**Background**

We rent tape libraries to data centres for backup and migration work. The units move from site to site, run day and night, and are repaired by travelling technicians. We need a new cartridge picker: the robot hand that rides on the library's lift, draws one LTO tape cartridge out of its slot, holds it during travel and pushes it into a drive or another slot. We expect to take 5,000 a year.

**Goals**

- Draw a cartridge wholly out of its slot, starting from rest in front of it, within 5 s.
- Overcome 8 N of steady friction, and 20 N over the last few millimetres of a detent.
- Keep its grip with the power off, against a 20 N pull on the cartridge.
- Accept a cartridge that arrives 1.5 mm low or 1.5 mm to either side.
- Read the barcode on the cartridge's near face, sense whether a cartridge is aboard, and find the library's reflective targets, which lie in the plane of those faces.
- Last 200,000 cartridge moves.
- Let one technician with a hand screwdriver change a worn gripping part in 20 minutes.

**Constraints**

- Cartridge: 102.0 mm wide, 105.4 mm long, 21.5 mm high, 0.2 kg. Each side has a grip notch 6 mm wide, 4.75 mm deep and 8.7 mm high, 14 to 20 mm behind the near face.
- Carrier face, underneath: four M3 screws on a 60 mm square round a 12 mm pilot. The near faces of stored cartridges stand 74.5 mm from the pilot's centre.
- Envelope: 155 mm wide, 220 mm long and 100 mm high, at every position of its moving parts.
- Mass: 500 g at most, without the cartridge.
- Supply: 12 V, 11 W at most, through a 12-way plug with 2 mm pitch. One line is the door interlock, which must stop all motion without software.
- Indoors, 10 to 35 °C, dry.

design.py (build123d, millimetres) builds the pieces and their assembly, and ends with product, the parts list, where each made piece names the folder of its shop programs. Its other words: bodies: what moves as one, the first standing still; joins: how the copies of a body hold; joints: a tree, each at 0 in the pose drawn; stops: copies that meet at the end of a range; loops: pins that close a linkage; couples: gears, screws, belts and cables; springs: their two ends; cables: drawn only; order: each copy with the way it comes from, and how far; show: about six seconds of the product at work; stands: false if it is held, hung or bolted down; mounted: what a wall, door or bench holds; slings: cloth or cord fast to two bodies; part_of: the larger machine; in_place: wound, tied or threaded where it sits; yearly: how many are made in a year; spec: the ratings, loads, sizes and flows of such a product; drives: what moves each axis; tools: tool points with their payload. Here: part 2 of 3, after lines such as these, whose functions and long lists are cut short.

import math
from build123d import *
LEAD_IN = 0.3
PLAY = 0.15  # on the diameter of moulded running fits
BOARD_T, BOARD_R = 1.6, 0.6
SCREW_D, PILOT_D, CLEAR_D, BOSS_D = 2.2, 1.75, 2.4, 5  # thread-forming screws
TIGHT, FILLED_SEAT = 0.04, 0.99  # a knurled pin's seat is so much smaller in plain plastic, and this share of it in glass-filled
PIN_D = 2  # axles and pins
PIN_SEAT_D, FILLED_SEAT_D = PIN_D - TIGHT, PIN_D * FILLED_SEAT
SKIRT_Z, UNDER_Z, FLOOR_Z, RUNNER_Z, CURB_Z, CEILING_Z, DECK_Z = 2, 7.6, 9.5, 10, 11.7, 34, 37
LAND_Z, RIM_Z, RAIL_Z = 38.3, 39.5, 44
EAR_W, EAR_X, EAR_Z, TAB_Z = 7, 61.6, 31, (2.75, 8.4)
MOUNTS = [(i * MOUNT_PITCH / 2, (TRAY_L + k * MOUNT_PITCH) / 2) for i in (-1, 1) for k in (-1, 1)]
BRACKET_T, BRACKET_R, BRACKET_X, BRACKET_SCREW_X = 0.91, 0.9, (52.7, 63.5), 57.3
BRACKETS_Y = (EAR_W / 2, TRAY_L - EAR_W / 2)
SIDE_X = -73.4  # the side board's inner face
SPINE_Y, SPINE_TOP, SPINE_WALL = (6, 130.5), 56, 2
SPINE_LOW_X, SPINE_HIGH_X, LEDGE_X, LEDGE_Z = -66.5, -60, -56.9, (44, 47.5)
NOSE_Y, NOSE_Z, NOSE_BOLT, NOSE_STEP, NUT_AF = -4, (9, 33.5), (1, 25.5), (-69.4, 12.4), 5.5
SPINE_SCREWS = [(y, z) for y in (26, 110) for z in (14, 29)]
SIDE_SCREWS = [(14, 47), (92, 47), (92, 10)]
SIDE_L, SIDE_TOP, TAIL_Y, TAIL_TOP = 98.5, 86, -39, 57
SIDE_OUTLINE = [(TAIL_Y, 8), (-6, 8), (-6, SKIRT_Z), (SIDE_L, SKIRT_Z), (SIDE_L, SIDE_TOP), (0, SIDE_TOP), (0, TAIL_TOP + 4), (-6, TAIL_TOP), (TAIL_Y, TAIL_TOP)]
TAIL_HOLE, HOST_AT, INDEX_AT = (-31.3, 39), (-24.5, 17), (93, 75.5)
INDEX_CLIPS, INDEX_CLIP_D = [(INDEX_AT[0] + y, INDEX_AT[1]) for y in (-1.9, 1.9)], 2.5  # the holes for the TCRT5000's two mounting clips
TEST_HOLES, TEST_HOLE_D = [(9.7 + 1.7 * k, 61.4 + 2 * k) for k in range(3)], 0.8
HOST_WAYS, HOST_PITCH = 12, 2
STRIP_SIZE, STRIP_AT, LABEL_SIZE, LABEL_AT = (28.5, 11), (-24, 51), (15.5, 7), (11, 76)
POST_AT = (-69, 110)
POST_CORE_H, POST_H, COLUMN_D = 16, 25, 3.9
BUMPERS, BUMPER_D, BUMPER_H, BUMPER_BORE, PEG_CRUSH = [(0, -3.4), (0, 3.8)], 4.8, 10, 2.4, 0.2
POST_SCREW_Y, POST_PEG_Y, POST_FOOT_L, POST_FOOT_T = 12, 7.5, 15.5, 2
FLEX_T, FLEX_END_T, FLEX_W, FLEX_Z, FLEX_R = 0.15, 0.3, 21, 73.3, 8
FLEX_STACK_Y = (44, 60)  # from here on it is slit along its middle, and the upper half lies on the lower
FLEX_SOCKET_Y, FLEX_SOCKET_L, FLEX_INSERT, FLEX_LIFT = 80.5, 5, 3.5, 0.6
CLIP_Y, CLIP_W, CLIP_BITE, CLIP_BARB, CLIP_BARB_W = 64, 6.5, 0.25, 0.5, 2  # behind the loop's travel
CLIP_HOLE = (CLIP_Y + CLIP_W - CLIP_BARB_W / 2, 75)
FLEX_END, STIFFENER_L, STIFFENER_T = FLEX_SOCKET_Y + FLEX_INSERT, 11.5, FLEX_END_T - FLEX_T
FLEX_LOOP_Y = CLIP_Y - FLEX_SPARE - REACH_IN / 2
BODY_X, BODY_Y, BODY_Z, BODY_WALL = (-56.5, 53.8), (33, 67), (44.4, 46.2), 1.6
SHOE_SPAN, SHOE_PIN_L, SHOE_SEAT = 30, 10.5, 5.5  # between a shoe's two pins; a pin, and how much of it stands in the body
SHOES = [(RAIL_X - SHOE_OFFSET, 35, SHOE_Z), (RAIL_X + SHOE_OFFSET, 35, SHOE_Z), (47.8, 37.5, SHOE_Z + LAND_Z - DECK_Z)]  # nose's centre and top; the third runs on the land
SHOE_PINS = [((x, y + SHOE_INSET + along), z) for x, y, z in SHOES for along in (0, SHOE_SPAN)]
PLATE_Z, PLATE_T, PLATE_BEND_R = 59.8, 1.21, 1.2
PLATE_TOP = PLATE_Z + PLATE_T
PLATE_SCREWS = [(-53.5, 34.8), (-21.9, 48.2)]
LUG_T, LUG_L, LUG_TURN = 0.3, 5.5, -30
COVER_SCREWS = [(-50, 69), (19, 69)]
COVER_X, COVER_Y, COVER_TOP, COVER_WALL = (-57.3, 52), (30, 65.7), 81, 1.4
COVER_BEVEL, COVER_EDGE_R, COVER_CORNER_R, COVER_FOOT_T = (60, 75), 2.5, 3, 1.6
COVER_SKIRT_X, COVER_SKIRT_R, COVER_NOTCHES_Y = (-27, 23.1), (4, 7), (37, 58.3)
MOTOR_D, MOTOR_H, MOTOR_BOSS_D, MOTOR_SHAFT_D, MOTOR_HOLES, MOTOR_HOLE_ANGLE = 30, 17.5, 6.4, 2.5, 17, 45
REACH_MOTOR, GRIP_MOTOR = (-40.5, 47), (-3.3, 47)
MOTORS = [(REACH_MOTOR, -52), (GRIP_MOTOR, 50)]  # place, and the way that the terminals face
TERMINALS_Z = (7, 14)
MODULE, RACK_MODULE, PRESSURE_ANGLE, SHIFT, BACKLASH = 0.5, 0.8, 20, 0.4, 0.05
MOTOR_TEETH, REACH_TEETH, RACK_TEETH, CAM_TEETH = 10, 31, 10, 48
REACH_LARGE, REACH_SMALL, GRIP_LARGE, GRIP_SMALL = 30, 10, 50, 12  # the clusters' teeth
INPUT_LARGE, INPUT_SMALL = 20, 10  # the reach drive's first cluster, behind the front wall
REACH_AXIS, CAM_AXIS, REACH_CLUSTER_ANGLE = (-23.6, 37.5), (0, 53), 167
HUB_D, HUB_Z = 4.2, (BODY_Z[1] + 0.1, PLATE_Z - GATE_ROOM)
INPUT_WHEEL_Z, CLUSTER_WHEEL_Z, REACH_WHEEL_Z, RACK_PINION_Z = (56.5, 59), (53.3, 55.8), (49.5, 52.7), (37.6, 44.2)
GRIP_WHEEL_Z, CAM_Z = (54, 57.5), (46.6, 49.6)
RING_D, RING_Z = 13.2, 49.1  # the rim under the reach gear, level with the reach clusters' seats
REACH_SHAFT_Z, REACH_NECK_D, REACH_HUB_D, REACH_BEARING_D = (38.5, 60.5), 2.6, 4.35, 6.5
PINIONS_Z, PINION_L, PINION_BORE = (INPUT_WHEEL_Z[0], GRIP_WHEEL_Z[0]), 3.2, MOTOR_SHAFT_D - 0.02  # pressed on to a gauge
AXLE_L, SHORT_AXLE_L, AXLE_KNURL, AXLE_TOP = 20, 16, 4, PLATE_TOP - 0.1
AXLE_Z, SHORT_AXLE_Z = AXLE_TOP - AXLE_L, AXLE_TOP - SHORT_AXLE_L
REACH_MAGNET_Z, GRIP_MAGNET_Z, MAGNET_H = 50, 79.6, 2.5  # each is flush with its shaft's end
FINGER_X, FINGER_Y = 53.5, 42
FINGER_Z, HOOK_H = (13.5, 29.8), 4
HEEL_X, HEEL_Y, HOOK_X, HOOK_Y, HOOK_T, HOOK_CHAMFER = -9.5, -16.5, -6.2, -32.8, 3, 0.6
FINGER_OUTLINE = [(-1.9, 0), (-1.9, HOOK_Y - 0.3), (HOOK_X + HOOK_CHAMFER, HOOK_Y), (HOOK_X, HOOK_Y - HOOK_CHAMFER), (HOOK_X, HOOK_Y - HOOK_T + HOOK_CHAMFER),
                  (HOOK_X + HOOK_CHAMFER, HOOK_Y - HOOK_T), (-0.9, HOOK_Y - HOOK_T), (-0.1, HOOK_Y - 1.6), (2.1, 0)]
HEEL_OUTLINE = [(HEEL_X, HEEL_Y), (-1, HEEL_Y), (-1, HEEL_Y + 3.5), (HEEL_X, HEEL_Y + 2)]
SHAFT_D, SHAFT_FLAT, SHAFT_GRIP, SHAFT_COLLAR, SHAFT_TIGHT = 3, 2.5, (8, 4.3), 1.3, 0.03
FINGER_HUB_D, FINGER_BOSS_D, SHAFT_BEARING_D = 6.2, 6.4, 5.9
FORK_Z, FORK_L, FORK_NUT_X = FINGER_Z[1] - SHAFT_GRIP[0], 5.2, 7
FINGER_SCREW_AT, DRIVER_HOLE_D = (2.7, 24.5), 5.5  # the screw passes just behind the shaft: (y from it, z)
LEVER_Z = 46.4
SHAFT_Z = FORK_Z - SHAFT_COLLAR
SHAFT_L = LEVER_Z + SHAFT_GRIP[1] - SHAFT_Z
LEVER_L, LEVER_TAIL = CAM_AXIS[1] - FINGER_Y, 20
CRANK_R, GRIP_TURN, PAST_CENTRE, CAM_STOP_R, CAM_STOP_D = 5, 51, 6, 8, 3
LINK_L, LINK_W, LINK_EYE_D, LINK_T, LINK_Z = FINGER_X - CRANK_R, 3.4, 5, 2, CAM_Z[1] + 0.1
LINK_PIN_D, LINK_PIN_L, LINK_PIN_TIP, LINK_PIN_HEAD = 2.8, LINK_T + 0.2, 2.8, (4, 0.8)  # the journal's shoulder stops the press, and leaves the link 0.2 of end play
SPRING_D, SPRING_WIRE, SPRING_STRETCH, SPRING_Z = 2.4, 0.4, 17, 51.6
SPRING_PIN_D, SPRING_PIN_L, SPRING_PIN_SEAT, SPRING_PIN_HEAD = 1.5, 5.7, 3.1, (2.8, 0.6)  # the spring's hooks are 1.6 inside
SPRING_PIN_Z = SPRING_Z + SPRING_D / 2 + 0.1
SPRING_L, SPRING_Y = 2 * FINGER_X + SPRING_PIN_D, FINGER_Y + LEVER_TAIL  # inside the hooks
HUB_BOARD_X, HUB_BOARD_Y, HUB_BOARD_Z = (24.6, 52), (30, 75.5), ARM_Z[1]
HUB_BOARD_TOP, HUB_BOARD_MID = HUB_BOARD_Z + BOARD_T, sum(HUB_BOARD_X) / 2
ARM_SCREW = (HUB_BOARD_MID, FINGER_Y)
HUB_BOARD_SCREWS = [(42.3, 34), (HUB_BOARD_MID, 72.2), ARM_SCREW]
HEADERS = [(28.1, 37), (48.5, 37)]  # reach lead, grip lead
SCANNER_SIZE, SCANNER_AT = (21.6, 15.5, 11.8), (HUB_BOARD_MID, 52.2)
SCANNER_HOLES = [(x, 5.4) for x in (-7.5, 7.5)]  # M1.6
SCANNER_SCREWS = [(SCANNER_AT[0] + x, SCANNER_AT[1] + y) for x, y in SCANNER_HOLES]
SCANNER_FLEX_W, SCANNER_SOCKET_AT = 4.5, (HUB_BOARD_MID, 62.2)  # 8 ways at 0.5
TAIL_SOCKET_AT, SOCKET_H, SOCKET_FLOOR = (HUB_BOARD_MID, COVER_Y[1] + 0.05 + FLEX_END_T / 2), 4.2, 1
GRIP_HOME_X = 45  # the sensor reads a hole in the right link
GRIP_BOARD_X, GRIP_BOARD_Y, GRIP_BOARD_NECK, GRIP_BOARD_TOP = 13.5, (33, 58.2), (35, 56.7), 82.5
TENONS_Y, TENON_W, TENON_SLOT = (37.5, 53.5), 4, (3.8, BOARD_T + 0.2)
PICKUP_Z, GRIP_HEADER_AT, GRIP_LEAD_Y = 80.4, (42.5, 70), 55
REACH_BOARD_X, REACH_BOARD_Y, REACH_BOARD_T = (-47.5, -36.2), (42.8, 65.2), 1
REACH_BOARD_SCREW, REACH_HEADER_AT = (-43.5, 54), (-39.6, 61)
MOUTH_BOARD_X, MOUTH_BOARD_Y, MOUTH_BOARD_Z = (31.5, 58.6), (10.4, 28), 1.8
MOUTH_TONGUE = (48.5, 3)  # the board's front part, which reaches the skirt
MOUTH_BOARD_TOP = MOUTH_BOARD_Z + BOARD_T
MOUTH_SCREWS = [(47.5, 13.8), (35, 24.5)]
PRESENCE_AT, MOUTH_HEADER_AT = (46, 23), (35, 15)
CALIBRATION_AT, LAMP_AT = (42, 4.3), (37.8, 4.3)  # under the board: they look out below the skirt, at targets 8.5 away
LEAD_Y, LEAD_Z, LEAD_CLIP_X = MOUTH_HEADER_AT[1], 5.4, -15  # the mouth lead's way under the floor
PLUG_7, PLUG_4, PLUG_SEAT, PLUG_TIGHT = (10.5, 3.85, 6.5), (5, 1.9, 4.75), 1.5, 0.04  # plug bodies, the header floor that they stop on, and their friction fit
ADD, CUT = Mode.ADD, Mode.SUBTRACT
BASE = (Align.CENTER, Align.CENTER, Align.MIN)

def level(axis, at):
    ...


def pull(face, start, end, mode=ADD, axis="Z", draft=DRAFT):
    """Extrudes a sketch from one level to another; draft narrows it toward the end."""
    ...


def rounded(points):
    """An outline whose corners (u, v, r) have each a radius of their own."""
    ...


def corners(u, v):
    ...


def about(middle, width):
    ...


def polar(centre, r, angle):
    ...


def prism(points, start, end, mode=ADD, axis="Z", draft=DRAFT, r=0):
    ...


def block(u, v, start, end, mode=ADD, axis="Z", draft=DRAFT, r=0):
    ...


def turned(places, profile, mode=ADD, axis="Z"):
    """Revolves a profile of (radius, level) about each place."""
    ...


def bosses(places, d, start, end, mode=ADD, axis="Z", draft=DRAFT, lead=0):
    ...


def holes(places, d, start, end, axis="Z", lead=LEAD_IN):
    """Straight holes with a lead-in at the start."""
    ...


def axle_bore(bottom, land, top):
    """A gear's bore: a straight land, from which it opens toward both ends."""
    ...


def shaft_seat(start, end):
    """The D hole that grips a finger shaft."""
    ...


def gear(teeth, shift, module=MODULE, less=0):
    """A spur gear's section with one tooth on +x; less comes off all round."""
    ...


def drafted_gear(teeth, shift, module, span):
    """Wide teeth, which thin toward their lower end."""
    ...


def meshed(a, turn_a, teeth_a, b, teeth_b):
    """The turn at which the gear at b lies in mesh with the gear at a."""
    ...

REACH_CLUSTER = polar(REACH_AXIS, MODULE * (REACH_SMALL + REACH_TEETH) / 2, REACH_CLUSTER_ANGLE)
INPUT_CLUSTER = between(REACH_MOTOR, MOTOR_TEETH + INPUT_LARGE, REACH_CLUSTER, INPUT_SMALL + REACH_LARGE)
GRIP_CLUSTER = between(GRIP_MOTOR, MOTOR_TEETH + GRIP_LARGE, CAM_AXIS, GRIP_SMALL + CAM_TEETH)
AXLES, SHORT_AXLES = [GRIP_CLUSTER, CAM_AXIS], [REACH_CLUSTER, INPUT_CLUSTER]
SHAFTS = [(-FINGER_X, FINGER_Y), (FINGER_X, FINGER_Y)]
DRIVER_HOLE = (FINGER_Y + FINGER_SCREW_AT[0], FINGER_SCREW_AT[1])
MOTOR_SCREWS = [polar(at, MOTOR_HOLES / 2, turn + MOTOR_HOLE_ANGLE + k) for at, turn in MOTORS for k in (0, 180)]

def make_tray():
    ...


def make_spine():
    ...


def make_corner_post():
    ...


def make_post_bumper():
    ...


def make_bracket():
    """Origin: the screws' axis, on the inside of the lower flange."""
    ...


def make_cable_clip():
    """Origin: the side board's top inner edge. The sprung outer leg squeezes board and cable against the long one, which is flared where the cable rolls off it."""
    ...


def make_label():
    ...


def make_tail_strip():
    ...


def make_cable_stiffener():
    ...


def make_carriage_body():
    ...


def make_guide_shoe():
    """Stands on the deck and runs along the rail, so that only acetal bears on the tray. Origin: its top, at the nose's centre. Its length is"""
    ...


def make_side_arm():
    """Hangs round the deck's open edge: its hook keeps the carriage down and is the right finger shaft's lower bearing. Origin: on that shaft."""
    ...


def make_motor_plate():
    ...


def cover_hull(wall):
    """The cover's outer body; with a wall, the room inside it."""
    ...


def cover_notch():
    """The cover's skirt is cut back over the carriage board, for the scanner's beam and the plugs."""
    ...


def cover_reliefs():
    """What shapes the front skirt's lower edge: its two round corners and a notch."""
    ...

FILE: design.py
def make_cover():
    skin, room, notch, reliefs = cover_hull(0), cover_hull(COVER_WALL), cover_notch(), cover_reliefs()
    roof, left = COVER_TOP - COVER_WALL, COVER_X[0] + COVER_WALL + 0.3
    with BuildPart() as cover:
        add(skin)
        for x, y in COVER_SCREWS:
            block(about(x, 7), (COVER_Y[1] - 3, y + 3.3), PLATE_TOP, PLATE_TOP + COVER_FOOT_T, r=2)
        add([room, notch, reliefs], mode=CUT)
        holes(COVER_SCREWS, CLEAR_D, PLATE_TOP + COVER_FOOT_T, PLATE_TOP, lead=0)
        # open round the reach motor, notched at the grip motor's rim
        block((left, COVER_SKIRT_X[0]), (COVER_Y[0] - 2, COVER_NOTCHES_Y[0]), COVER_TOP, PLATE_TOP, CUT)
        block((left, -28), (COVER_NOTCHES_Y[1], COVER_Y[1] + 2), COVER_TOP, COVER_BEVEL[1] - 1, CUT)
        block(about(GRIP_MOTOR[0], 12), (COVER_Y[0] - 2, 34.5), COVER_TOP, 76.8, CUT)
        block(about(GRIP_MOTOR[0], 11), (COVER_NOTCHES_Y[1], COVER_BEVEL[0] + 1), COVER_TOP, 77, CUT)
        block(about(GRIP_MOTOR[0], 14), (COVER_BEVEL[0] + 0.2, 62.8), COVER_TOP, COVER_BEVEL[1], CUT)
        # the upstand that the flat cable rolls on
        block((COVER_X[0], left - 0.1), (COVER_Y[0] - 3, FLEX_STACK_Y[0]), PLATE_TOP, FLEX_Z + FLEX_W / 2, r=0.5)
        # openings in the top: motor bearing, magnet ring, pickup, encoder board, tie slot
        holes([REACH_MOTOR], 9, COVER_TOP, roof, lead=0)
        holes([GRIP_MOTOR], 16.4, COVER_TOP, roof, lead=0.7)
        block((GRIP_MOTOR[0] + 7, GRIP_BOARD_X), (38, 54.5), COVER_TOP, roof, CUT, draft=0)
        block((GRIP_BOARD_X - 0.1, GRIP_BOARD_X + BOARD_T + 0.1), (GRIP_BOARD_NECK[0] - 0.3, GRIP_BOARD_NECK[1] + 0.3), COVER_TOP, roof, CUT, draft=0)
        block((GRIP_BOARD_X, GRIP_BOARD_X + BOARD_T + 2), about(GRIP_MOTOR[1], 10), COVER_TOP, roof, CUT, draft=0)
        block(about(-26, 1.4), (40, 45.5), COVER_TOP, roof, CUT, draft=0, r=0.6)
    return cover.part


# ---- Gears; each stands on the carriage's own heights
def cluster(teeth, span, pinion_teeth, pinion_foot, hub_foot):
    with BuildPart() as wheel:
        pull(gear(teeth, -SHIFT), *span, draft=0)
        if teeth > INPUT_LARGE:
            bosses([(0, 0)], MODULE * teeth - 4.6, span[1], span[0] + 1.8, CUT, draft=5)
        pull(gear(pinion_teeth, SHIFT), pinion_foot, span[0], draft=0)
        bosses([(0, 0)], HUB_D, span[0], HUB_Z[1])
        bosses([(0, 0)], HUB_D - 0.2, pinion_foot, hub_foot)
        axle_bore(hub_foot, (span[1] - 5.5, span[1] - 0.5), HUB_Z[1])
    return wheel.part


def make_input_cluster():
    return cluster(INPUT_LARGE, INPUT_WHEEL_Z, INPUT_SMALL, CLUSTER_WHEEL_Z[0], RING_Z + 0.1)


def make_reach_cluster():
    return cluster(REACH_LARGE, CLUSTER_WHEEL_Z, REACH_SMALL, REACH_WHEEL_Z[0], RING_Z + 0.1)


def make_grip_cluster():
    return cluster(GRIP_LARGE, GRIP_WHEEL_Z, GRIP_SMALL, CAM_Z[0], HUB_Z[0])


def make_reach_gear():
    """Pressed down to the reach shaft's shoulder; its hub is the upper journal, in the motor plate."""
    with BuildPart() as wheel:
        pull(gear(REACH_TEETH, -SHIFT), *REACH_WHEEL_Z, draft=0)
        bosses([(0, 0)], MODULE * REACH_TEETH - 3, REACH_WHEEL_Z[1], REACH_WHEEL_Z[1] + 0.3, draft=0)
        bosses([(0, 0)], MODULE * REACH_TEETH - 4.6, REACH_WHEEL_Z[0], REACH_WHEEL_Z[0] + 1.7, CUT, draft=5)
        bosses([(0, 0)], REACH_BEARING_D - 0.5, REACH_WHEEL_Z[1], REACH_WHEEL_Z[0], draft=5)
        bosses([(0, 0)], REACH_HUB_D + 0.15, REACH_WHEEL_Z[1], PLATE_Z - 0.4)
        bosses([(0, 0)], REACH_HUB_D, PLATE_Z - 0.4, PLATE_TOP + 0.8, draft=0, lead=0.5)
        holes([(0, 0)], REACH_NECK_D - TIGHT, REACH_WHEEL_Z[0], REACH_SHAFT_Z[1] + 0.3, lead=0.1)
    return wheel.part


def make_rack_pinion():
    with BuildPart() as pinion:
        drafted_gear(RACK_TEETH, SHIFT, RACK_MODULE, RACK_PINION_Z)
        holes([(0, 0)], SHAFT_D - TIGHT, RACK_PINION_Z[1], REACH_SHAFT_Z[0])
    return pinion.part


def reach_shaft_profile():
    (foot, top), r, neck = REACH_SHAFT_Z, SHAFT_D / 2, REACH_NECK_D / 2
    return [(r - 0.2, foot), (r, foot + 0.2), (r, REACH_WHEEL_Z[0]), (neck, REACH_WHEEL_Z[0]), (neck, top - 0.2), (neck - 0.2, top)]


def make_reach_shaft():
    """Knurled in the rack pinion and in the reach gear, and plain between them."""
    with BuildPart() as shaft:
        turned([(0, 0)], reach_shaft_profile())
    return shaft.part


def make_grip_cam():
    with BuildPart() as cam:
        pull(gear(CAM_TEETH, -SHIFT), *CAM_Z, draft=0)
        bosses([(0, 0)], MODULE * CAM_TEETH - 4.6, CAM_Z[1], CAM_Z[0] + 1.8, CUT, draft=5)
        bosses([(-CRANK_R, 0), (CRANK_R, 0)], BOSS_D + 1.4, *CAM_Z)
        bosses([(0, 0)], HUB_D, CAM_Z[0], HUB_Z[1])
        bosses([(0, 0)], HUB_D, CAM_Z[0], HUB_Z[0])
        bosses([polar((0, 0), CAM_STOP_R, GRIP_TURN / 2 - 90)], CAM_STOP_D, CAM_Z[0], BODY_Z[0] + 0.1, lead=LEAD_IN)
        axle_bore(HUB_Z[0], (CAM_Z[0] + 1, CAM_Z[0] + 7), HUB_Z[1])
        holes([(-CRANK_R, 0), (CRANK_R, 0)], PIN_SEAT_D, CAM_Z[1], CAM_Z[0], lead=0.1)
    return cam.part


def make_motor_pinion():
    with BuildPart() as pinion:
        pull(gear(MOTOR_TEETH, SHIFT), 0, PINION_L, draft=0)
        holes([(0, 0)], PINION_BORE, PINION_L, 0)
    return pinion.part


# ---- Fingers
def finger_relief():
    """The room under a finger's fork, for the shaft's collar."""
    rise = FORK_Z - FINGER_Z[0]
    with BuildPart() as relief:
        prism([(-SHAFT_D - 0.5 - rise / 2, 0), (-SHAFT_D - 0.5, rise), (FORK_L + 2, rise), (FORK_L + 2, 0)], -12, 12, axis="X", draft=0)
    return relief.part


def finger(side):
    """The fork slides onto the notch in its shaft from the front, and a screw across it draws it shut. side: 1 for the right one. Origin: the shaft's axis, at the hook's underside."""
    height, fork, (screw_y, screw_z) = FINGER_Z[1] - FINGER_Z[0], FORK_Z - FINGER_Z[0], FINGER_SCREW_AT
    r, cheek, relief = SHAFT_D / 2, FINGER_BOSS_D / 2, finger_relief()
    flat, screw = SHAFT_FLAT - r, [(screw_y, screw_z - FINGER_Z[0])]
    with BuildPart() as part:
        prism([(side * x, y) for x, y in FINGER_OUTLINE], 0, height - 0.5)
        prism([(HOOK_Y + 11, height), (HOOK_Y + 1.5, HOOK_H), (HOOK_Y - 4, HOOK_H), (HOOK_Y - 4, height)], -8, 8, CUT, "X", 0)
        prism([(side * x, y) for x, y in HEEL_OUTLINE], 0, height - 3)
        add(relief, mode=CUT)
        prism([(-2, -cheek), (2, -cheek), (cheek, -1.5), (cheek, FORK_L), (-cheek, FORK_L), (-cheek, -1.5)], fork, height)
        block((0, -side * FORK_NUT_X), about(screw_y, 4.4), fork, screw[0][1] + 2.3)
        pull(rounded([(-r, -r, r - 0.1), (flat, -r, 0.5), (flat, FORK_L - 0.6, 0), (flat + LEAD_IN, FORK_L, 0), (-r - LEAD_IN, FORK_L, 0), (-r, FORK_L - 0.6, 0)]), fork, height, CUT, draft=0)
        holes(screw, CLEAR_D, side * cheek, 0, "X", 0)
        holes(screw, PILOT_D, 0, -side * FORK_NUT_X, "X", 0)
    return part.part


def make_right_finger():
    return finger(1)


def make_left_finger():
    return finger(-1)


def make_finger_shaft():
    """A notch above the collar carries the finger; the lever's end is knurled and has a flat."""
    r = SHAFT_D / 2
    with BuildPart() as shaft:
        turned([(0, 0)], [(r - LEAD_IN, 0), (r, LEAD_IN), (r, SHAFT_L - LEAD_IN), (r - LEAD_IN, SHAFT_L)])
        for span in shaft_flats():
            block((SHAFT_FLAT - r, SHAFT_D), (-r, r), *span, CUT, draft=0)
    return shaft.part


def shaft_flats():
    return [(SHAFT_COLLAR, SHAFT_COLLAR + SHAFT_GRIP[0] + 0.1), (SHAFT_L - SHAFT_GRIP[1], SHAFT_L)]


def make_finger_lever():
    arm, anchor = CAM_Z[1] - LEVER_Z, SPRING_PIN_Z - SPRING_PIN_L + SPRING_PIN_SEAT - LEVER_Z
    with BuildPart() as lever:
        block(about(0, 3.6), (0, LEVER_TAIL), 0, arm - 0.4)
        bosses([(0, 0)], FINGER_HUB_D, 0, SHAFT_GRIP[1])
        bosses([(0, LEVER_L)], LINK_EYE_D, 0, arm)
        bosses([(0, LEVER_TAIL)], 4.2, 0, anchor)
        shaft_seat(0, SHAFT_GRIP[1])
        holes([(0, LEVER_L)], FILLED_SEAT_D, arm, 0, lead=0.1)
        holes([(0, LEVER_TAIL)], SPRING_PIN_D * FILLED_SEAT, anchor, anchor - SPRING_PIN_SEAT, lead=0.2)  # blind: its floor stops the pin
    return lever.part


def make_link():
    eyes, flag = [(0, 0), (LINK_L, 0)], [(GRIP_HOME_X - CRANK_R, 0)]
    with BuildPart() as link:
        block((0, LINK_L), about(0, LINK_W), 0, LINK_T)
        bosses(eyes + flag, LINK_EYE_D, 0, LINK_T)
        holes(eyes, LINK_PIN_D + PLAY, LINK_T, 0, lead=0.2)
        holes(flag, PIN_D + PLAY, LINK_T, 0)
    return link.part


def link_pin_shank():
    r, tip = PIN_D / 2, -LINK_PIN_L - LINK_PIN_TIP
    return [(r - 0.2, tip), (r, tip + LEAD_IN), (r, -LINK_PIN_L), (LINK_PIN_D / 2, -LINK_PIN_L), (LINK_PIN_D / 2, 0)]


def spring_pin_shank():
    r = SPRING_PIN_D / 2
    return [(r - 0.2, -SPRING_PIN_L), (r, LEAD_IN - SPRING_PIN_L), (r, 0)]


def head_pin(shank, head):
    """Origin: under the head. The tip is knurled, to bite in its seat."""
    with BuildPart() as pin:
        turned([(0, 0)], [*shank, (head[0] / 2, 0), (head[0] / 2, head[1])])
        fillet(pin.edges().sort_by(Axis.Z)[-1], 0.3)
    return pin.part


def make_link_pin():
    return head_pin(link_pin_shank(), LINK_PIN_HEAD)


def make_spring_pin():
    return head_pin(spring_pin_shank(), SPRING_PIN_HEAD)


def make_axle():
    """The foot is knurled."""
    return make_pin(PIN_D, AXLE_L)


def make_short_axle():
    """The foot is knurled."""
    return make_pin(PIN_D, SHORT_AXLE_L)


def make_shoe_pin():
    """Knurled from end to end."""
    return make_pin(PIN_D, SHOE_PIN_L)


def make_finger_spring():
    return ring(SPRING_D, SPRING_D - 2 * SPRING_WIRE, SPRING_L)


# ---- Bare boards, lying flat
def board_shapes():
    """Each board's outline, holes and thickness."""
    y0, y1 = GRIP_BOARD_Y
    shoulder = COVER_TOP - COVER_WALL - 0.15
    foot = [(y0, PLATE_TOP + 0.15)]
    for a, b in (about(y, TENON_W) for y in TENONS_Y):
        foot += [(a, foot[0][1]), (a, PLATE_Z - 0.6), (b, PLATE_Z - 0.6), (b, foot[0][1])]
    upright = [*foot, (y1, foot[0][1]), (y1, shoulder), *corners(GRIP_BOARD_NECK, (shoulder, GRIP_BOARD_TOP))[1:], (GRIP_BOARD_NECK[0], shoulder), (y0, shoulder)]
    (left, right), (front, rear) = MOUTH_BOARD_X, MOUTH_BOARD_Y
    tongued = [(left, MOUTH_TONGUE[1]), MOUTH_TONGUE, (MOUTH_TONGUE[0], EAR_W + 0.5), (MOUTH_TONGUE[0] + 3, front), (right, front), (right, rear), (left, rear)]
    return {"side": (SIDE_OUTLINE, [(SIDE_SCREWS, CLEAR_D), ([NOSE_BOLT, TAIL_HOLE, CLIP_HOLE], 3.2), (TEST_HOLES, TEST_HOLE_D)], BOARD_T),
            "carriage": (corners(HUB_BOARD_X, HUB_BOARD_Y), [(HUB_BOARD_SCREWS, CLEAR_D), (SCANNER_SCREWS, 1.8)], BOARD_T),
            "grip": (upright, [], BOARD_T),
            "reach": (corners(REACH_BOARD_X, REACH_BOARD_Y), [([REACH_BOARD_SCREW], CLEAR_D)], REACH_BOARD_T),
            "mouth": (tongued, [(MOUTH_SCREWS, CLEAR_D)], BOARD_T)}


def bare_board(name):
    points, drilled, thickness = board_shapes()[name]
    with BuildPart() as board:
        prism(points, 0, thickness, draft=0, r=BOARD_R)
        for places, d in drilled:
            holes(places, d, 0, thickness, lead=0)
    return board.part


def make_side_board():
    blank = bare_board("side")
    with BuildPart() as board:
        add(blank)
        holes(INDEX_CLIPS, INDEX_CLIP_D, 0, BOARD_T, lead=0)
    return board.part


def make_carriage_board():
    return bare_board("carriage")


def make_grip_encoder_board():
    return bare_board("grip")


def make_reach_encoder_board():
    return bare_board("reach")


def make_mouth_board():
    return bare_board("mouth")


# ---- Bought parts
def ring(d, bore, h):
    with BuildPart() as part:
        Cylinder(d / 2, h, align=BASE)
        Hole(bore / 2)
    return part.part


def make_pin(d, length):
    with BuildPart() as pin:
        Cylinder(d / 2, length, align=BASE)
        chamfer(pin.edges().filter_by(GeomType.CIRCLE), 0.2)
    return pin.part


def make_screw(d, length, head_d, head_h, tip_d, tip_l):
    with BuildPart() as screw:
        turned([(0, 0)], [(tip_d / 2, -length), (d / 2, tip_l - length), (d / 2, 0), (head_d / 2, 0), (head_d / 2, head_h)])
        fillet(screw.edges().sort_by(Axis.Z)[-1], 0.5 * head_h)
        with Locations((0, 0, head_h)):
            for turn in (0, 90):
                Box(0.55 * head_d, 0.14 * head_d, head_h, rotation=(0, 0, turn), mode=CUT)
    return screw.part


def make_nut():
    with BuildPart() as nut:
        with BuildSketch():
            RegularPolygon(NUT_AF / 2, 6, major_radius=False)
            Circle(1.5, mode=CUT)
        extrude(amount=2.4)
    return nut.part


def make_insert():
    with BuildPart() as insert:
        bosses([(0, 0)], 4, 0, -4, draft=0)
        holes([(0, 0)], 3, 0, -4, lead=0)
    return insert.part


def make_motor():
    """The can, standing on its mounting face, with its two terminals toward +x."""
    r = MOTOR_D / 2
    with BuildPart() as motor:
        Cylinder(r, MOTOR_H, align=BASE)
        fillet(motor.edges().sort_by(Axis.Z)[-1], 1)
        with Locations((0, 0, 10.5)):
            Torus(r, 0.25, mode=CUT)
        bosses([(0, 0)], MOTOR_BOSS_D, 0, -1.1, draft=0, lead=LEAD_IN)
        bosses([(0, 0)], 7.6, MOTOR_H, MOTOR_H + 0.9, draft=0, lead=0.5)
        bosses([(0, 0)], 4.2, MOTOR_H + 0.9, MOTOR_H + 0.3, CUT, draft=0)
        holes([(0, 0)], MOTOR_SHAFT_D + 0.04, -2, MOTOR_H + 1, lead=0)
        holes([polar((0, 0), MOTOR_HOLES / 2, MOTOR_HOLE_ANGLE + k) for k in (0, 180)], 2, 0, 3.6, lead=0)
        with Locations(*[(r, 0, z) for z in TERMINALS_Z]):
            Box(3, 2.8, 0.5)
    return motor.part


def make_terminal():
    """The end of a lead, soldered to a motor's tab, under its shrunk-on cap."""
    with BuildPart() as sleeve:
        block((0, 2.2), about(0, 5), -1.5, 1.5, draft=0, r=0.6)
        Box(3, 2.8, 0.46, mode=CUT)
    return sleeve.part


def make_earth_lug():
    with BuildPart() as lug:
        Cylinder(2.3, LUG_T, align=BASE)
        block((0, 4), about(0, 1.8), 0, LUG_T, draft=0)
        bosses([(0, 0.9)], 1.8, 2.8, LUG_L, axis="X", draft=0)
        holes([(0, 0)], CLEAR_D, 0, LUG_T, lead=0)
    return lug.part

def make_flat_cable():
    """Along the side board, round the rolling loop, stacked behind the cover, and at its full width down into the carriage board."""
    left, lifted = SIDE_X + 0.05, SIDE_X + FLEX_LIFT
    right, rear = left + 2 * FLEX_R, TAIL_SOCKET_AT[1] - FLEX_END_T / 2
    (bottom, top), drop, bend = about(FLEX_Z, FLEX_W), about(TAIL_SOCKET_AT[0], FLEX_W), COVER_CORNER_R + 0.05
    with BuildPart() as cable:
        with BuildSketch(level("Z", bottom)):
            with BuildLine():
                for t, stacked in ((0, 0), (FLEX_T, FLEX_END_T)):
                    Polyline((lifted + t, FLEX_END), (lifted + t, FLEX_END - STIFFENER_L), (left + t, CLIP_Y + CLIP_W), (left + t, FLEX_LOOP_Y))
                    CenterArc((left + FLEX_R, FLEX_LOOP_Y), FLEX_R - t, 180, 180)
                    Polyline((right - t, FLEX_LOOP_Y), (right - t, FLEX_STACK_Y[0]), (right - stacked, FLEX_STACK_Y[1]), (right - stacked, rear - bend))
                    CenterArc((right + bend, rear - bend), bend + stacked, 90, 90)
                    Line((right + bend, rear + stacked), (drop[1], rear + stacked))
                Line((lifted, FLEX_END), (lifted + FLEX_T, FLEX_END))
                Line((drop[1], rear), (drop[1], rear + FLEX_END_T))
            make_face()
        extrude(amount=FLEX_W)
        prism([(FLEX_STACK_Y[0], top), (FLEX_STACK_Y[1], FLEX_Z), (rear + 1, FLEX_Z), (rear + 1, top)], right - 1, drop[1], CUT, "X", 0)
        # each half is folded down beside the other, onto the stiffener that this end is bought with
        block(drop, (rear, rear + FLEX_END_T), bottom, HUB_BOARD_TOP + SOCKET_FLOOR, draft=0)
        prism(corners((TAIL_SOCKET_AT[0], drop[1]), (bottom, FLEX_Z))[1:], rear, rear + FLEX_END_T, CUT, "Y", 0)
    return cable.part


def make_cable_socket():
    """Side entry; the mouth is at x = 0."""
    with BuildPart() as socket:
        block((0, FLEX_SOCKET_L), about(0, FLEX_W + 3), 0, 2.6, draft=0, r=0.4)
        block((0, FLEX_INSERT), about(0, FLEX_W), FLEX_LIFT, FLEX_LIFT + FLEX_END_T, CUT, draft=0)
    return socket.part


def make_upright_socket(width):
    """Top entry, for a flat cable of that width."""
    with BuildPart() as socket:
        Box(width + 3, 3, SOCKET_H, align=BASE)
        block(about(0, width), about(0, FLEX_END_T), SOCKET_FLOOR, SOCKET_H, CUT, draft=0)
    return socket.part


def make_host_header():
    """JST PH, 12 ways at 2.0, side entry. Origin: the middle of the pin row; the mouth faces -y."""
    with BuildPart() as header:
        block(about(0, 25.9), (-6.25, 1.35), 0, 4.8, draft=0)
        block(about(0, 24.5), (-0.5, 1.35), 0, 4.8, CUT, draft=0)
        block(about(0, 24.5), (-6.25, -1.8), 0.6, 4.2, CUT, draft=0)
        with GridLocations(HOST_PITCH, 0, HOST_WAYS, 1), Locations((0, -2.5, 3.2)):
            Box(0.6, 5.6, 0.6)
        with GridLocations(HOST_PITCH, 0, HOST_WAYS, 1):
            Box(0.6, 0.6, 3.2, align=BASE)
    return header.part


def make_plug(size):
    """Origin: the face that stops in the header; a rib keys it."""
    with BuildPart() as plug:
        Box(*size, align=BASE)
        block((0.8, 1.6), (0, size[1] / 2 + 0.3), 0, size[2], draft=0)
    return plug.part


def make_header(size, wall):
    plug = make_plug((size[0] - PLUG_TIGHT, *size[1:]))
    with BuildPart() as header:
        Box(size[0] + 2 * wall, size[1] + 2 * wall, size[2] - 0.5, align=BASE)
        add(Pos(Z=PLUG_SEAT) * plug, mode=CUT)
    return header.part


def make_cartridge_sensor():
    with BuildPart() as sensor:
        Box(7, 7, 6, align=BASE)
        holes([(-1.4, 0), (1.4, 0)], 2.2, 6, 5.6, lead=0)
    return sensor.part


def make_index_sensor():
    """Lamp and receiver stand one above the other, so that an upright edge passes both at once."""
    with BuildPart() as sensor:
        Box(5.8, 10.2, 5.5, align=BASE)
        Box(5.8, 1.2, 7, align=BASE)
        bosses([(0, -2.75), (0, 2.75)], 3, 5.5, 7, draft=0, lead=0.8)
    return sensor.part


def make_side_looker(height):
    """A chip whose lens looks along -y."""
    with BuildPart() as chip:
        block(about(0, 3), (-0.5, 0.8), 0, height, draft=0)
        with BuildSketch():
            SlotCenterPoint((0, -0.4), (0, -0.9), 1.8)
        extrude(amount=height)
    return chip.part


def make_grip_magnet():
    with BuildPart() as magnet:
        bosses([(0, 0)], 14, 0, MAGNET_H, draft=0)
        bosses([(0, 0)], 11, MAGNET_H, MAGNET_H - 0.6, CUT, draft=0)
        bosses([(0, 0)], 5.5, 0, MAGNET_H, draft=0)
        holes([(0, 0)], MOTOR_SHAFT_D + 0.04, 0, MAGNET_H, lead=0)
    return magnet.part


def make_hall_pickup():
    with BuildPart() as pickup:
        prism([(-4.5, 0), (4.5, 0), (4.5, 6), (3, 8.8), (-3, 8.8), (-4.5, 6)], -1.5, 1.5, axis="Y", draft=0)
    return pickup.part


def make_scanner():
    with BuildPart() as scanner:
        block(about(0, SCANNER_SIZE[0]), about(0, SCANNER_SIZE[1]), 0, SCANNER_SIZE[2], draft=0, r=1)
        block(about(0, 14), (3.5, 9.5), -SCANNER_SIZE[1] / 2, 0.8 - SCANNER_SIZE[1] / 2, CUT, "Y", 0, r=1)
        holes(SCANNER_HOLES, 1.6, 0, 3, lead=0)
        # its flex tail arches from the back into a socket
        back, (near, far), top = SCANNER_SIZE[1] / 2, about(SCANNER_SOCKET_AT[1] - SCANNER_AT[1], FLEX_END_T), SOCKET_H + 3
        tail = [(back, top - FLEX_END_T, 0), (near, top - FLEX_END_T, 1), (near, SOCKET_FLOOR, 0), (far, SOCKET_FLOOR, 0), (far, top, 1 + FLEX_END_T), (back, top, 0)]
        pull(rounded(tail), *about(0, SCANNER_FLEX_W), axis="X", draft=0)
    return scanner.part


def make_lead_clip():
    """Self-adhesive; the mouth lead slides under its tongue from the side."""
    with BuildPart() as clip:
        prism([(-5, 0), (5, 0), (5, 1.5), (-3, 1.5), (-3, 2.8), (2.4, 2.8), (3, 2), (4, 2.8), (4, 3.8), (-4.2, 3.8), (-4.2, 1.5), (-5, 1.5)], -5, 5, axis="X", draft=0)
    return clip.part


# ---- Places
def at(place, z, turn=0):
    return Location((*place, z), (0, 0, turn))


def under(place, z):
    """For what goes in from below."""
    return Location((*place, z), (180, 0, 0))


def upright(x, place=(0, 0)):
    """For what lies on a face that looks along +x."""
    return Plane.YZ.offset(x).location * Pos(*place)


def from_left(x, place):
    return Location((x, *place), (0, -90, 0))


def from_right(x, place):
    return Location((x, *place), (0, 90, 0))


def terminal_lead(motor, z, side):
    """Where a lead leaves a motor's terminal, and its direction."""
    centre, turn = motor
    return [*polar(polar(centre, MOTOR_D / 2 + 1.1, turn), 2.5, turn + 90 * side), PLATE_TOP + z], [*polar((0, 0), 1, turn + 90 * side), 0]


REACH_CLUSTER_TURN = meshed(REACH_AXIS, 0, REACH_TEETH, REACH_CLUSTER, REACH_SMALL)
INPUT_CLUSTER_TURN = meshed(REACH_CLUSTER, REACH_CLUSTER_TURN, REACH_LARGE, INPUT_CLUSTER, INPUT_SMALL)
REACH_PINION_TURN = meshed(INPUT_CLUSTER, INPUT_CLUSTER_TURN, INPUT_LARGE, REACH_MOTOR, MOTOR_TEETH)
GRIP_CLUSTER_TURN = meshed(CAM_AXIS, 0, CAM_TEETH, GRIP_CLUSTER, GRIP_SMALL)
GRIP_PINION_TURN = meshed(GRIP_CLUSTER, GRIP_CLUSTER_TURN, GRIP_LARGE, GRIP_MOTOR, MOTOR_TEETH)
SMALL_HEADER_H = PLUG_4[1] + 1
MOTOR_HEADERS = [at(HEADERS[0], HUB_BOARD_TOP, 90), at(HEADERS[1], HUB_BOARD_TOP, -90), upright(GRIP_BOARD_X + BOARD_T, GRIP_HEADER_AT)]
SENSOR_HEADERS = [upright(REACH_HEADER_AT[0] - 1.7, (REACH_HEADER_AT[1], BODY_Z[1] + REACH_BOARD_T + SMALL_HEADER_H / 2)),
                  upright(MOUTH_HEADER_AT[0] + 1.7, (LEAD_Y, MOUTH_BOARD_TOP + SMALL_HEADER_H / 2)) * Rot(Y=180),
                  upright(SIDE_X, (LEAD_Y, LEAD_Z))]

if __name__ == "__main__":
    short_screw, long_screw = (make_screw(SCREW_D, length, 4.2, 1.8, 0.4, 1.76) for length in (6.5, 9.5))
    motor_screw, scanner_screw = make_screw(2, 4, 4, 1.6, 1.5, 0.24), make_screw(1.6, 4, 3.2, 1.3, 1.2, 0.19)
    bracket, bumper, insert, shoe, terminal = make_bracket(), make_post_bumper(), make_insert(), make_guide_shoe(), make_terminal()
    motor, pinion, axle, short_axle, shoe_pin = make_motor(), make_motor_pinion(), make_axle(), make_short_axle(), make_shoe_pin()
    shaft, lever, link, link_pin, spring_pin = make_finger_shaft(), make_finger_lever(), make_link(), make_link_pin(), make_spring_pin()
    header_7, plug_7, header_4, plug_4 = make_header(PLUG_7, 0.8), make_plug(PLUG_7), make_header(PLUG_4, 0.5), make_plug(PLUG_4)
    assembly = Compound(children=[
        Location() * make_tray(),  # Tray-1
        *[under(p, 0) * insert for p in MOUNTS],  # Insert
        *[at((BRACKET_SCREW_X, y), TAB_Z[0]) * bracket for y in BRACKETS_Y],  # Bracket
        *[at((BRACKET_SCREW_X, y), LAND_Z + BRACKET_T) * short_screw for y in BRACKETS_Y],  # Bracket screw
        *[under((BRACKET_SCREW_X, y), TAB_Z[0] - BRACKET_T) * short_screw for y in BRACKETS_Y],  # Bracket screw
        Pos(Z=MOUTH_BOARD_Z) * make_mouth_board(),  # Mouth board-1
        at(PRESENCE_AT, MOUTH_BOARD_TOP) * make_cartridge_sensor(),  # Cartridge sensor-1
        at(CALIBRATION_AT, MOUTH_BOARD_Z) * Rot(Y=180) * make_side_looker(1.6),  # Calibration sensor-1
        at(LAMP_AT, MOUTH_BOARD_Z) * Rot(Y=180) * make_side_looker(1.2),  # Calibration lamp-1
        *[under(p, MOUTH_BOARD_Z) * short_screw for p in MOUTH_SCREWS],  # Mouth board screw
        under((LEAD_CLIP_X, LEAD_Y), UNDER_Z) * make_lead_clip(),  # Lead clip-1
        Location() * make_spine(),  # Spine-1
        *[from_left(SPINE_LOW_X - SPINE_WALL, p) * short_screw for p in SPINE_SCREWS],  # Spine screw
        at(POST_AT, SPINE_TOP) * make_corner_post(),  # Corner post-1
        *[at(POST_AT, SPINE_TOP) * at(p, POST_CORE_H) * bumper for p in BUMPERS],  # Post bumper
        at(POST_AT, SPINE_TOP) * at((0, POST_SCREW_Y), POST_FOOT_T) * short_screw,  # Post screw-1
        upright(SIDE_X - BOARD_T) * make_side_board(),  # Side board-1
        *[from_left(SIDE_X - BOARD_T, p) * short_screw for p in SIDE_SCREWS],  # Side board screw
        from_left(SIDE_X - BOARD_T, NOSE_BOLT) * make_screw(3, 12, 5.6, 2.4, 2.3, 0.36),  # Tail bolt-1
        upright(SPINE_LOW_X, NOSE_BOLT) * make_nut(),  # Tail nut-1
        upright(SIDE_X, HOST_AT) * make_host_header(),  # Host header-1
        upright(SIDE_X, INDEX_AT) * make_index_sensor(),  # Index sensor-1
        upright(SIDE_X, (FLEX_SOCKET_Y, FLEX_Z)) * make_cable_socket(),  # Cable socket-1
        upright(SIDE_X, LABEL_AT) * make_label(),  # Label-1
        upright(SIDE_X, STRIP_AT) * make_tail_strip(),  # Tail strip-1
        Location() * make_flat_cable(),  # Flat cable-1
        upright(SIDE_X + FLEX_LIFT + FLEX_T, (FLEX_END - STIFFENER_L / 2, FLEX_Z)) * make_cable_stiffener(),  # Cable stiffener-1
        Pos(SIDE_X, CLIP_Y, SIDE_TOP) * make_cable_clip(),  # Cable clip-1
        Location() * make_carriage_body(),  # Carriage body-1
        *[at(p, z + SHOE_SEAT - SHOE_PIN_L) * shoe_pin for p, z in SHOE_PINS],  # Shoe pin
        *[Pos(*p) * shoe for p in SHOES],  # Guide shoe
        *[at(p, AXLE_Z) * axle for p in AXLES],  # Axle
        *[at(p, SHORT_AXLE_Z) * short_axle for p in SHORT_AXLES],  # Short axle
        at(SHAFTS[1], 0) * make_side_arm(),  # Side arm-1
        at(REACH_AXIS, 0) * make_reach_shaft(),  # Reach shaft-1
        at(REACH_AXIS, 0) * make_rack_pinion(),  # Rack pinion-1
        at(REACH_AXIS, 0) * make_reach_gear(),  # Reach gear-1
        at(REACH_CLUSTER, 0, REACH_CLUSTER_TURN) * make_reach_cluster(),  # Reach cluster-1
        at(INPUT_CLUSTER, 0, INPUT_CLUSTER_TURN) * make_input_cluster(),  # Input cluster-1
        at(GRIP_CLUSTER, 0, GRIP_CLUSTER_TURN) * make_grip_cluster(),  # Grip cluster-1
        at(CAM_AXIS, 0) * make_grip_cam(),  # Grip cam-1
        at(SHAFTS[0], FINGER_Z[0]) * make_left_finger(),  # Left finger-1
        at(SHAFTS[1], FINGER_Z[0]) * make_right_finger(),  # Right finger-1
        from_left(-FINGER_X - FINGER_BOSS_D / 2, DRIVER_HOLE) * long_screw,  # Finger screw-1
        from_right(FINGER_X + FINGER_BOSS_D / 2, DRIVER_HOLE) * long_screw,  # Finger screw-2
        *[at(p, SHAFT_Z) * shaft for p in SHAFTS],  # Finger shaft
        *[at(p, LEVER_Z) * lever for p in SHAFTS],  # Finger lever
        *[at(polar(CAM_AXIS, CRANK_R, turn), LINK_Z, turn) * link for turn in (180, 0)],  # Link
        *[at((x, CAM_AXIS[1]), CAM_Z[1] + LINK_PIN_L) * link_pin for x in (-CRANK_R, CRANK_R, -FINGER_X, FINGER_X)],  # Link pin
        *[at((x, SPRING_Y), SPRING_PIN_Z) * spring_pin for x, _ in SHAFTS],  # Spring pin
        upright(-SPRING_L / 2, (SPRING_Y, SPRING_Z)) * make_finger_spring(),  # Finger spring-1
        Pos(Z=BODY_Z[1]) * make_reach_encoder_board(),  # Reach encoder board-1
        at(REACH_BOARD_SCREW, BODY_Z[1] + REACH_BOARD_T) * short_screw,  # Encoder screw-1
        Pos(Z=PLATE_Z) * make_motor_plate(),  # Motor plate-1
        at(PLATE_SCREWS[0], PLATE_TOP, LUG_TURN) * make_earth_lug(),  # Earth lug-1
        at(PLATE_SCREWS[0], PLATE_TOP + LUG_T) * short_screw,  # Plate screw-1
        at(PLATE_SCREWS[1], PLATE_TOP) * short_screw,  # Plate screw-2
        at(REACH_MOTOR, PLATE_TOP, MOTORS[0][1]) * motor,  # Reach motor-1
        at(GRIP_MOTOR, PLATE_TOP, MOTORS[1][1]) * motor,  # Grip motor-1
        at(REACH_MOTOR, REACH_MAGNET_Z) * make_pin(MOTOR_SHAFT_D, PLATE_TOP + MOTOR_H + 0.8 - REACH_MAGNET_Z),  # Reach rotor-1
        at(GRIP_MOTOR, PINIONS_Z[1]) * make_pin(MOTOR_SHAFT_D, GRIP_MAGNET_Z + MAGNET_H - PINIONS_Z[1]),  # Grip rotor-1
        *[under(p, PLATE_Z) * motor_screw for p in MOTOR_SCREWS],  # Motor screw
        *[at(p, PLATE_TOP + z, turn) * Pos(X=MOTOR_D / 2) * terminal for p, turn in MOTORS for z in TERMINALS_Z],  # Motor terminal
        at(REACH_MOTOR, PINIONS_Z[0], REACH_PINION_TURN) * pinion,  # Motor pinion-1
        at(GRIP_MOTOR, PINIONS_Z[1], GRIP_PINION_TURN) * pinion,  # Motor pinion-2
        at(REACH_MOTOR, REACH_MAGNET_Z) * ring(4, MOTOR_SHAFT_D + 0.04, MAGNET_H),  # Reach magnet-1
        at(GRIP_MOTOR, GRIP_MAGNET_Z) * make_grip_magnet(),  # Grip magnet-1
        upright(GRIP_BOARD_X) * make_grip_encoder_board(),  # Grip encoder board-1
        upright(GRIP_BOARD_X, (GRIP_MOTOR[1], PICKUP_Z)) * Rot(Y=180) * make_hall_pickup(),  # Hall pickup-1
        Pos(Z=HUB_BOARD_Z) * make_carriage_board(),  # Carriage board-1
        *[at(p, HUB_BOARD_TOP) * short_screw for p in HUB_BOARD_SCREWS[:2]],  # Carriage board screw
        at(ARM_SCREW, HUB_BOARD_TOP) * long_screw,  # Arm screw-1
        at(SCANNER_AT, HUB_BOARD_TOP) * make_scanner(),  # Scanner-1
        *[under(p, HUB_BOARD_Z) * scanner_screw for p in SCANNER_SCREWS],  # Scanner screw
        at(SCANNER_SOCKET_AT, HUB_BOARD_TOP) * make_upright_socket(SCANNER_FLEX_W),  # Scanner socket-1
        at(TAIL_SOCKET_AT, HUB_BOARD_TOP) * make_upright_socket(FLEX_W),  # Tail socket-1
        *[place * header_7 for place in MOTOR_HEADERS],  # Motor header
        *[place * Pos(Z=PLUG_SEAT) * plug_7 for place in MOTOR_HEADERS],  # Motor plug
        *[place * header_4 for place in SENSOR_HEADERS[:2]],  # Sensor header
        SENSOR_HEADERS[2] * header_4,  # Mouth lead header-1
        *[place * Pos(Z=PLUG_SEAT) * plug_4 for place in SENSOR_HEADERS],  # Sensor plug
        Location() * make_cover(),  # Cover-1
        *[at(p, PLATE_TOP + COVER_FOOT_T) * long_screw for p in COVER_SCREWS],  # Cover screw
    ])


# ---- Product
def copies(name, *numbers):
    return [f"{name}-{n}" for n in numbers]


def made(name, material, finish, **more):
    return {name: {"folder": name.lower().replace(" ", "_"), "material": material, "finish": finish, **more}}


def bought(what, finish, material, grams, **more):
    return {"bought": what, "finish": finish, "material": material, "grams": grams, **more}


def hinge(name, on, place, z, **more):
    return {"name": name, "type": "hinge", "on": on, "moves": name, "at": [*place, z], "axis": UP, **more}


def put(names, way, travel=30):
    return {"put": names, "from": way, "travel": travel}


def plug_end(header, plug, along=0):
    """Where a lead leaves the plug in that header."""
    return list((header * Pos(along, 0, PLUG_SEAT + plug[2])).position)


def lead(d, colour, body, *way):
    return {"d": d, "finish": f"{colour} plastic", "through": [[body, list(point), list(direction)] for point, direction in way]}


UP, DOWN, LEFT, RIGHT, FRONT, BACK = [0, 0, 1], [0, 0, -1], [-1, 0, 0], [1, 0, 0], [0, -1, 0], [0, 1, 0]
GREY, BLACK, WHITE, GREEN = "#8e9094 plastic", "#17181c plastic", "#f1f0e6 plastic", "#1f7a4d plastic"
MOTOR_NAME = "DC motor 12 V 30 x 17.5, 4.5 mN m at 3600 rpm, 16 mN m and 0.7 A at stall"
MOTOR_THREADS = [{"male": False, "d": 2, "pitch": 0.4, "from": [*p, 0], "to": [*p, 3.6]} for p in (polar((0, 0), MOTOR_HOLES / 2, MOTOR_HOLE_ANGLE + k) for k in (0, 180))]
SCANNER_THREADS = [{"male": False, "d": 1.6, "pitch": 0.35, "from": [*p, 0], "to": [*p, 3]} for p in SCANNER_HOLES]
SHOE_PIN_COPIES, AXLE_COPIES = copies("Shoe pin", 1, 2, 3, 4, 5, 6), copies("Axle", 1, 2) + copies("Short axle", 1, 2)
SOLDERED = {"Side board-1": ["Host header-1", "Index sensor-1", "Cable socket-1", "Mouth lead header-1"],
            "Mouth board-1": ["Cartridge sensor-1", "Calibration sensor-1", "Calibration lamp-1", "Sensor header-2"],
            "Carriage board-1": ["Scanner socket-1", "Tail socket-1", "Motor header-1", "Motor header-2"],
            "Grip encoder board-1": ["Hall pickup-1", "Motor header-3"],
            "Reach encoder board-1": ["Sensor header-1"]}

product = {
    "name": "Tape library cartridge picker",
    "yearly": 5000,
    "part_of": "tape library",
    "pieces": {
        **made("Tray", "PC", GREY), **made("Spine", "PC", GREY), **made("Corner post", "PC", GREY),
        **made("Post bumper", "acetal (POM)", "#e6e2cc plastic"),
        **made("Bracket", "steel DC01", "nickel"), **made("Motor plate", "steel DC01", "zinc steel"),
        **made("Cable clip", "acetal (POM)", BLACK, flexible=True),  # only its legs spring
        **made("Label", "PET", "white plastic"), **made("Tail strip", "PET", "#b4c0c8 plastic"), **made("Cable stiffener", "PET", "#1490d2 plastic"),
        **made("Carriage body", "PA6-GF30", BLACK), **made("Side arm", "PA6-GF30", BLACK),  # the PTFE-filled bearing grade
        **made("Cover", "PC-ABS", "#1c1e28 plastic"),
        **made("Guide shoe", "acetal (POM)", WHITE),
        **made("Reach gear", "acetal (POM)", WHITE), **made("Reach cluster", "PA6", WHITE), **made("Input cluster", "PA6", WHITE),
        **made("Rack pinion", "acetal (POM)", WHITE), **made("Reach shaft", "cold-heading steel C10C", "nickel"),
        **made("Grip cam", "acetal (POM)", WHITE), **made("Grip cluster", "PA6", WHITE),
        **made("Motor pinion", "brass C360", "brass"),
        **made("Left finger", "PA6-GF30", GREY), **made("Right finger", "PA6-GF30", BLACK), **made("Finger lever", "PA6-GF30", BLACK),
        **made("Finger shaft", "stainless steel 303", "stainless steel"),
        **made("Link", "acetal (POM)", WHITE), **made("Link pin", "cold-heading steel C10C", "nickel"), **made("Spring pin", "cold-heading steel C10C", "nickel"),
        **made("Axle", "cold-heading steel C10C", "nickel"), **made("Short axle", "cold-heading steel C10C", "nickel"), **made("Shoe pin", "cold-heading steel C10C", "nickel"),
        **made("Finger spring", "stainless steel 304", "stainless steel"),
        **made("Side board", "FR4", GREEN), **made("Carriage board", "FR4", GREEN), **made("Mouth board", "FR4", GREEN),
        **made("Reach encoder board", "FR4", GREEN), **made("Grip encoder board", "FR4", GREEN),
        "Reach motor": bought(f"{MOTOR_NAME}, long shaft", "zinc steel", "steel", 42, threads=MOTOR_THREADS),
        "Reach rotor": bought(f"{MOTOR_NAME}, long shaft", "steel", "steel", 1.1),
        "Grip motor": bought(f"{MOTOR_NAME}, rear shaft", "zinc steel", "steel", 42, threads=MOTOR_THREADS),
        "Grip rotor": bought(f"{MOTOR_NAME}, rear shaft", "steel", "steel", 1.1),
        "Motor terminal": bought("heat-shrink cap over a soldered lead", "#d8d45a plastic", "PVC", 0.2),
        "Earth lug": bought("crimp ring lug M2", "tin", "brass", 0.1),
        "Reach magnet": bought("ring magnet 4 x 2.5 x 2.5, diametric", "nickel", "steel", 0.14),
        "Grip magnet": bought("bonded ferrite ring magnet 14 x 2.5 x 2.5, 24 poles", "#242226 plastic", "PA6", 1.3),  # ferrite bound in nylon
        "Hall pickup": bought("two-channel Hall pickup 5 V", BLACK, "PBT-GF30", 0.4),
        "Scanner": bought("laser barcode scan engine 5 V 0.5 W, class 1, with flex tail", "#2a3036 plastic", "zinc", 8, threads=SCANNER_THREADS),
        "Lead clip": bought("self-adhesive wire clip 10 x 10", WHITE, "PA6", 0.3),
        "Index sensor": bought("lensed reflective sensor TCRT5000, range 15", BLACK, "PC", 0.6),
        "Cartridge sensor": bought("reflective sensor CNY70", BLACK, "PC", 0.6),
        "Calibration sensor": bought("side-looking lensed phototransistor SFH 3015 FA, half angle 13", BLACK, "PC", 0.02),
        "Calibration lamp": bought("side-looking lensed infrared LED SFH 4045N, half angle 9", "clear", "PC", 0.02),
        "Flat cable": bought("high-flex flat cable, 20 cores at 1.0, slit", "#eef2f2 plastic", "PET", 2.5, flexible=True),
        "Cable socket": bought("push-in flat cable socket, 20 ways at 1.0, side entry", BLACK, "PA6", 0.7),
        "Tail socket": bought("push-in flat cable socket, 20 ways at 1.0, top entry", WHITE, "PA6", 0.7),
        "Scanner socket": bought("push-in flat cable socket, 8 ways at 0.5, top entry", WHITE, "PA6", 0.2),
        "Host header": bought("header JST S12B-PH-K, 2 A", "white plastic", "PA6", 1),
        "Motor header": bought("connector header Molex CLIK-Mate, 7 ways at 1.25, top entry, 1 A", "white plastic", "PA6", 0.3),
        "Motor plug": bought("connector plug with crimp terminals, 7 ways at 1.25, 1 A", "white plastic", "PA6", 0.3),
        "Sensor header": bought("connector header JST SH, 4 ways at 1.0, side entry", WHITE, "PA6", 0.1),
        "Mouth lead header": bought("connector header JST SH, 4 ways at 1.0, top entry", WHITE, "PA6", 0.1),
        "Sensor plug": bought("connector plug with crimp terminals, 4 ways at 1.0", "white plastic", "PA6", 0.1),
        "Insert": {"bought": "INSERT M3x4"}, "Tail nut": {"bought": "ISO4032 M3"},
        # the machine screws are bought with a nylon locking patch
        "Tail bolt": {"bought": "ISO7045 M3x12"}, "Motor screw": {"bought": "ISO7045 M2x4"}, "Scanner screw": {"bought": "ISO7045 M1.6x4"},
        **{f"{name} screw": {"bought": "TAPPING 2.2x6.5"} for name in ("Bracket", "Mouth board", "Spine", "Post", "Side board", "Encoder", "Plate", "Carriage board")},
        **{f"{name} screw": {"bought": "TAPPING 2.2x9.5"} for name in ("Arm", "Cover", "Finger")},
    },
    "bodies": {
        "tray": ["Tray-1"],
        "carriage": ["Carriage body-1", "Side arm-1", "Motor plate-1", "Cover-1", "Reach motor-1", "Grip motor-1", "Encoder screw-1", "Arm screw-1", "Sensor plug-1", "Earth lug-1", "Scanner-1",
                     *[name for board in ("Carriage board-1", "Grip encoder board-1", "Reach encoder board-1") for name in (board, *SOLDERED[board])],
                     *SHOE_PIN_COPIES, *copies("Guide shoe", 1, 2, 3), *AXLE_COPIES, *copies("Motor screw", 1, 2, 3, 4), *copies("Scanner screw", 1, 2),
                     *copies("Motor terminal", 1, 2, 3, 4), *copies("Motor plug", 1, 2, 3), *copies("Plate screw", 1, 2), *copies("Cover screw", 1, 2), *copies("Carriage board screw", 1, 2)],
        "reach gear": ["Reach gear-1", "Reach shaft-1", "Rack pinion-1"], "reach cluster": ["Reach cluster-1"], "input cluster": ["Input cluster-1"],
        "reach rotor": ["Reach rotor-1", "Motor pinion-1", "Reach magnet-1"],
        "grip": ["Grip cam-1", "Link pin-1", "Link pin-2"], "grip cluster": ["Grip cluster-1"], "grip rotor": ["Grip rotor-1", "Motor pinion-2", "Grip magnet-1"],
        "left link": ["Link-1"], "right link": ["Link-2"],
        "left finger": ["Left finger-1", "Finger shaft-1", "Finger lever-1", "Finger screw-1", "Link pin-3", "Spring pin-1", "Finger spring-1"],  # the spring is hooked on both fingers
        "right finger": ["Right finger-1", "Finger shaft-2", "Finger lever-2", "Finger screw-2", "Link pin-4", "Spring pin-2"],
    },
    "joins": [
        *[[part, board, "solder"] for board, parts in SOLDERED.items() for part in parts],
        *[[name, "Tray-1", "press"] for name in copies("Insert", 1, 2, 3, 4)],  # knurled, and pressed in hot
        *[[name, "Corner post-1", "press"] for name in copies("Post bumper", 1, 2)],
        *[[name, "Carriage body-1", "press"] for name in SHOE_PIN_COPIES + AXLE_COPIES],
        *[[f"Guide shoe-{n}", name, "press"] for n, name in enumerate(SHOE_PIN_COPIES[::2], 1)],  # the rear pins stand in slots
        ["Rack pinion-1", "Reach shaft-1", "press"], ["Reach gear-1", "Reach shaft-1", "press"],
        *[[f"Motor terminal-{n}", "Reach motor-1" if n < 3 else "Grip motor-1", "press"] for n in (1, 2, 3, 4)],  # shrunk on
        # plugs and the flat cables' ends are held by contact springs and latches, and come off for service
        *[[f"{kind} plug-{n}", f"{kind} header-{n}", "press"] for kind, numbers in (("Motor", (1, 2, 3)), ("Sensor", (1, 2))) for n in numbers],
        ["Sensor plug-3", "Mouth lead header-1", "press"],
        ["Flat cable-1", "Cable socket-1", "press"], ["Flat cable-1", "Tail socket-1", "press"], ["Scanner-1", "Scanner socket-1", "press"],
        ["Motor pinion-1", "Reach rotor-1", "press"], ["Reach magnet-1", "Reach rotor-1", "glue"],
        ["Motor pinion-2", "Grip rotor-1", "press"], ["Grip magnet-1", "Grip rotor-1", "glue"],
        ["Left finger-1", "Finger shaft-1", "clamp"], ["Right finger-1", "Finger shaft-2", "clamp"],
        *[[f"Finger lever-{n}", name, "press"] for n in (1, 2) for name in (f"Finger shaft-{n}", f"Link pin-{n + 2}", f"Spring pin-{n}")],
        *[[name, "Grip cam-1", "press"] for name in copies("Link pin", 1, 2)],
        ["Label-1", "Side board-1", "glue"], ["Tail strip-1", "Side board-1", "glue"], ["Cable stiffener-1", "Flat cable-1", "glue"],
        ["Flat cable-1", "Cover-1", "glue"],  # peelable tape along the cover's back, the moving end's strain relief
        ["Cable clip-1", "Side board-1", "clamp"], ["Cable clip-1", "Side board-1", "snap"], ["Lead clip-1", "Tray-1", "glue"],
    ],
    "slings": [["Flat cable-1", "tray", "carriage"]],  # a rolling loop that moves half the stroke and never stops the carriage
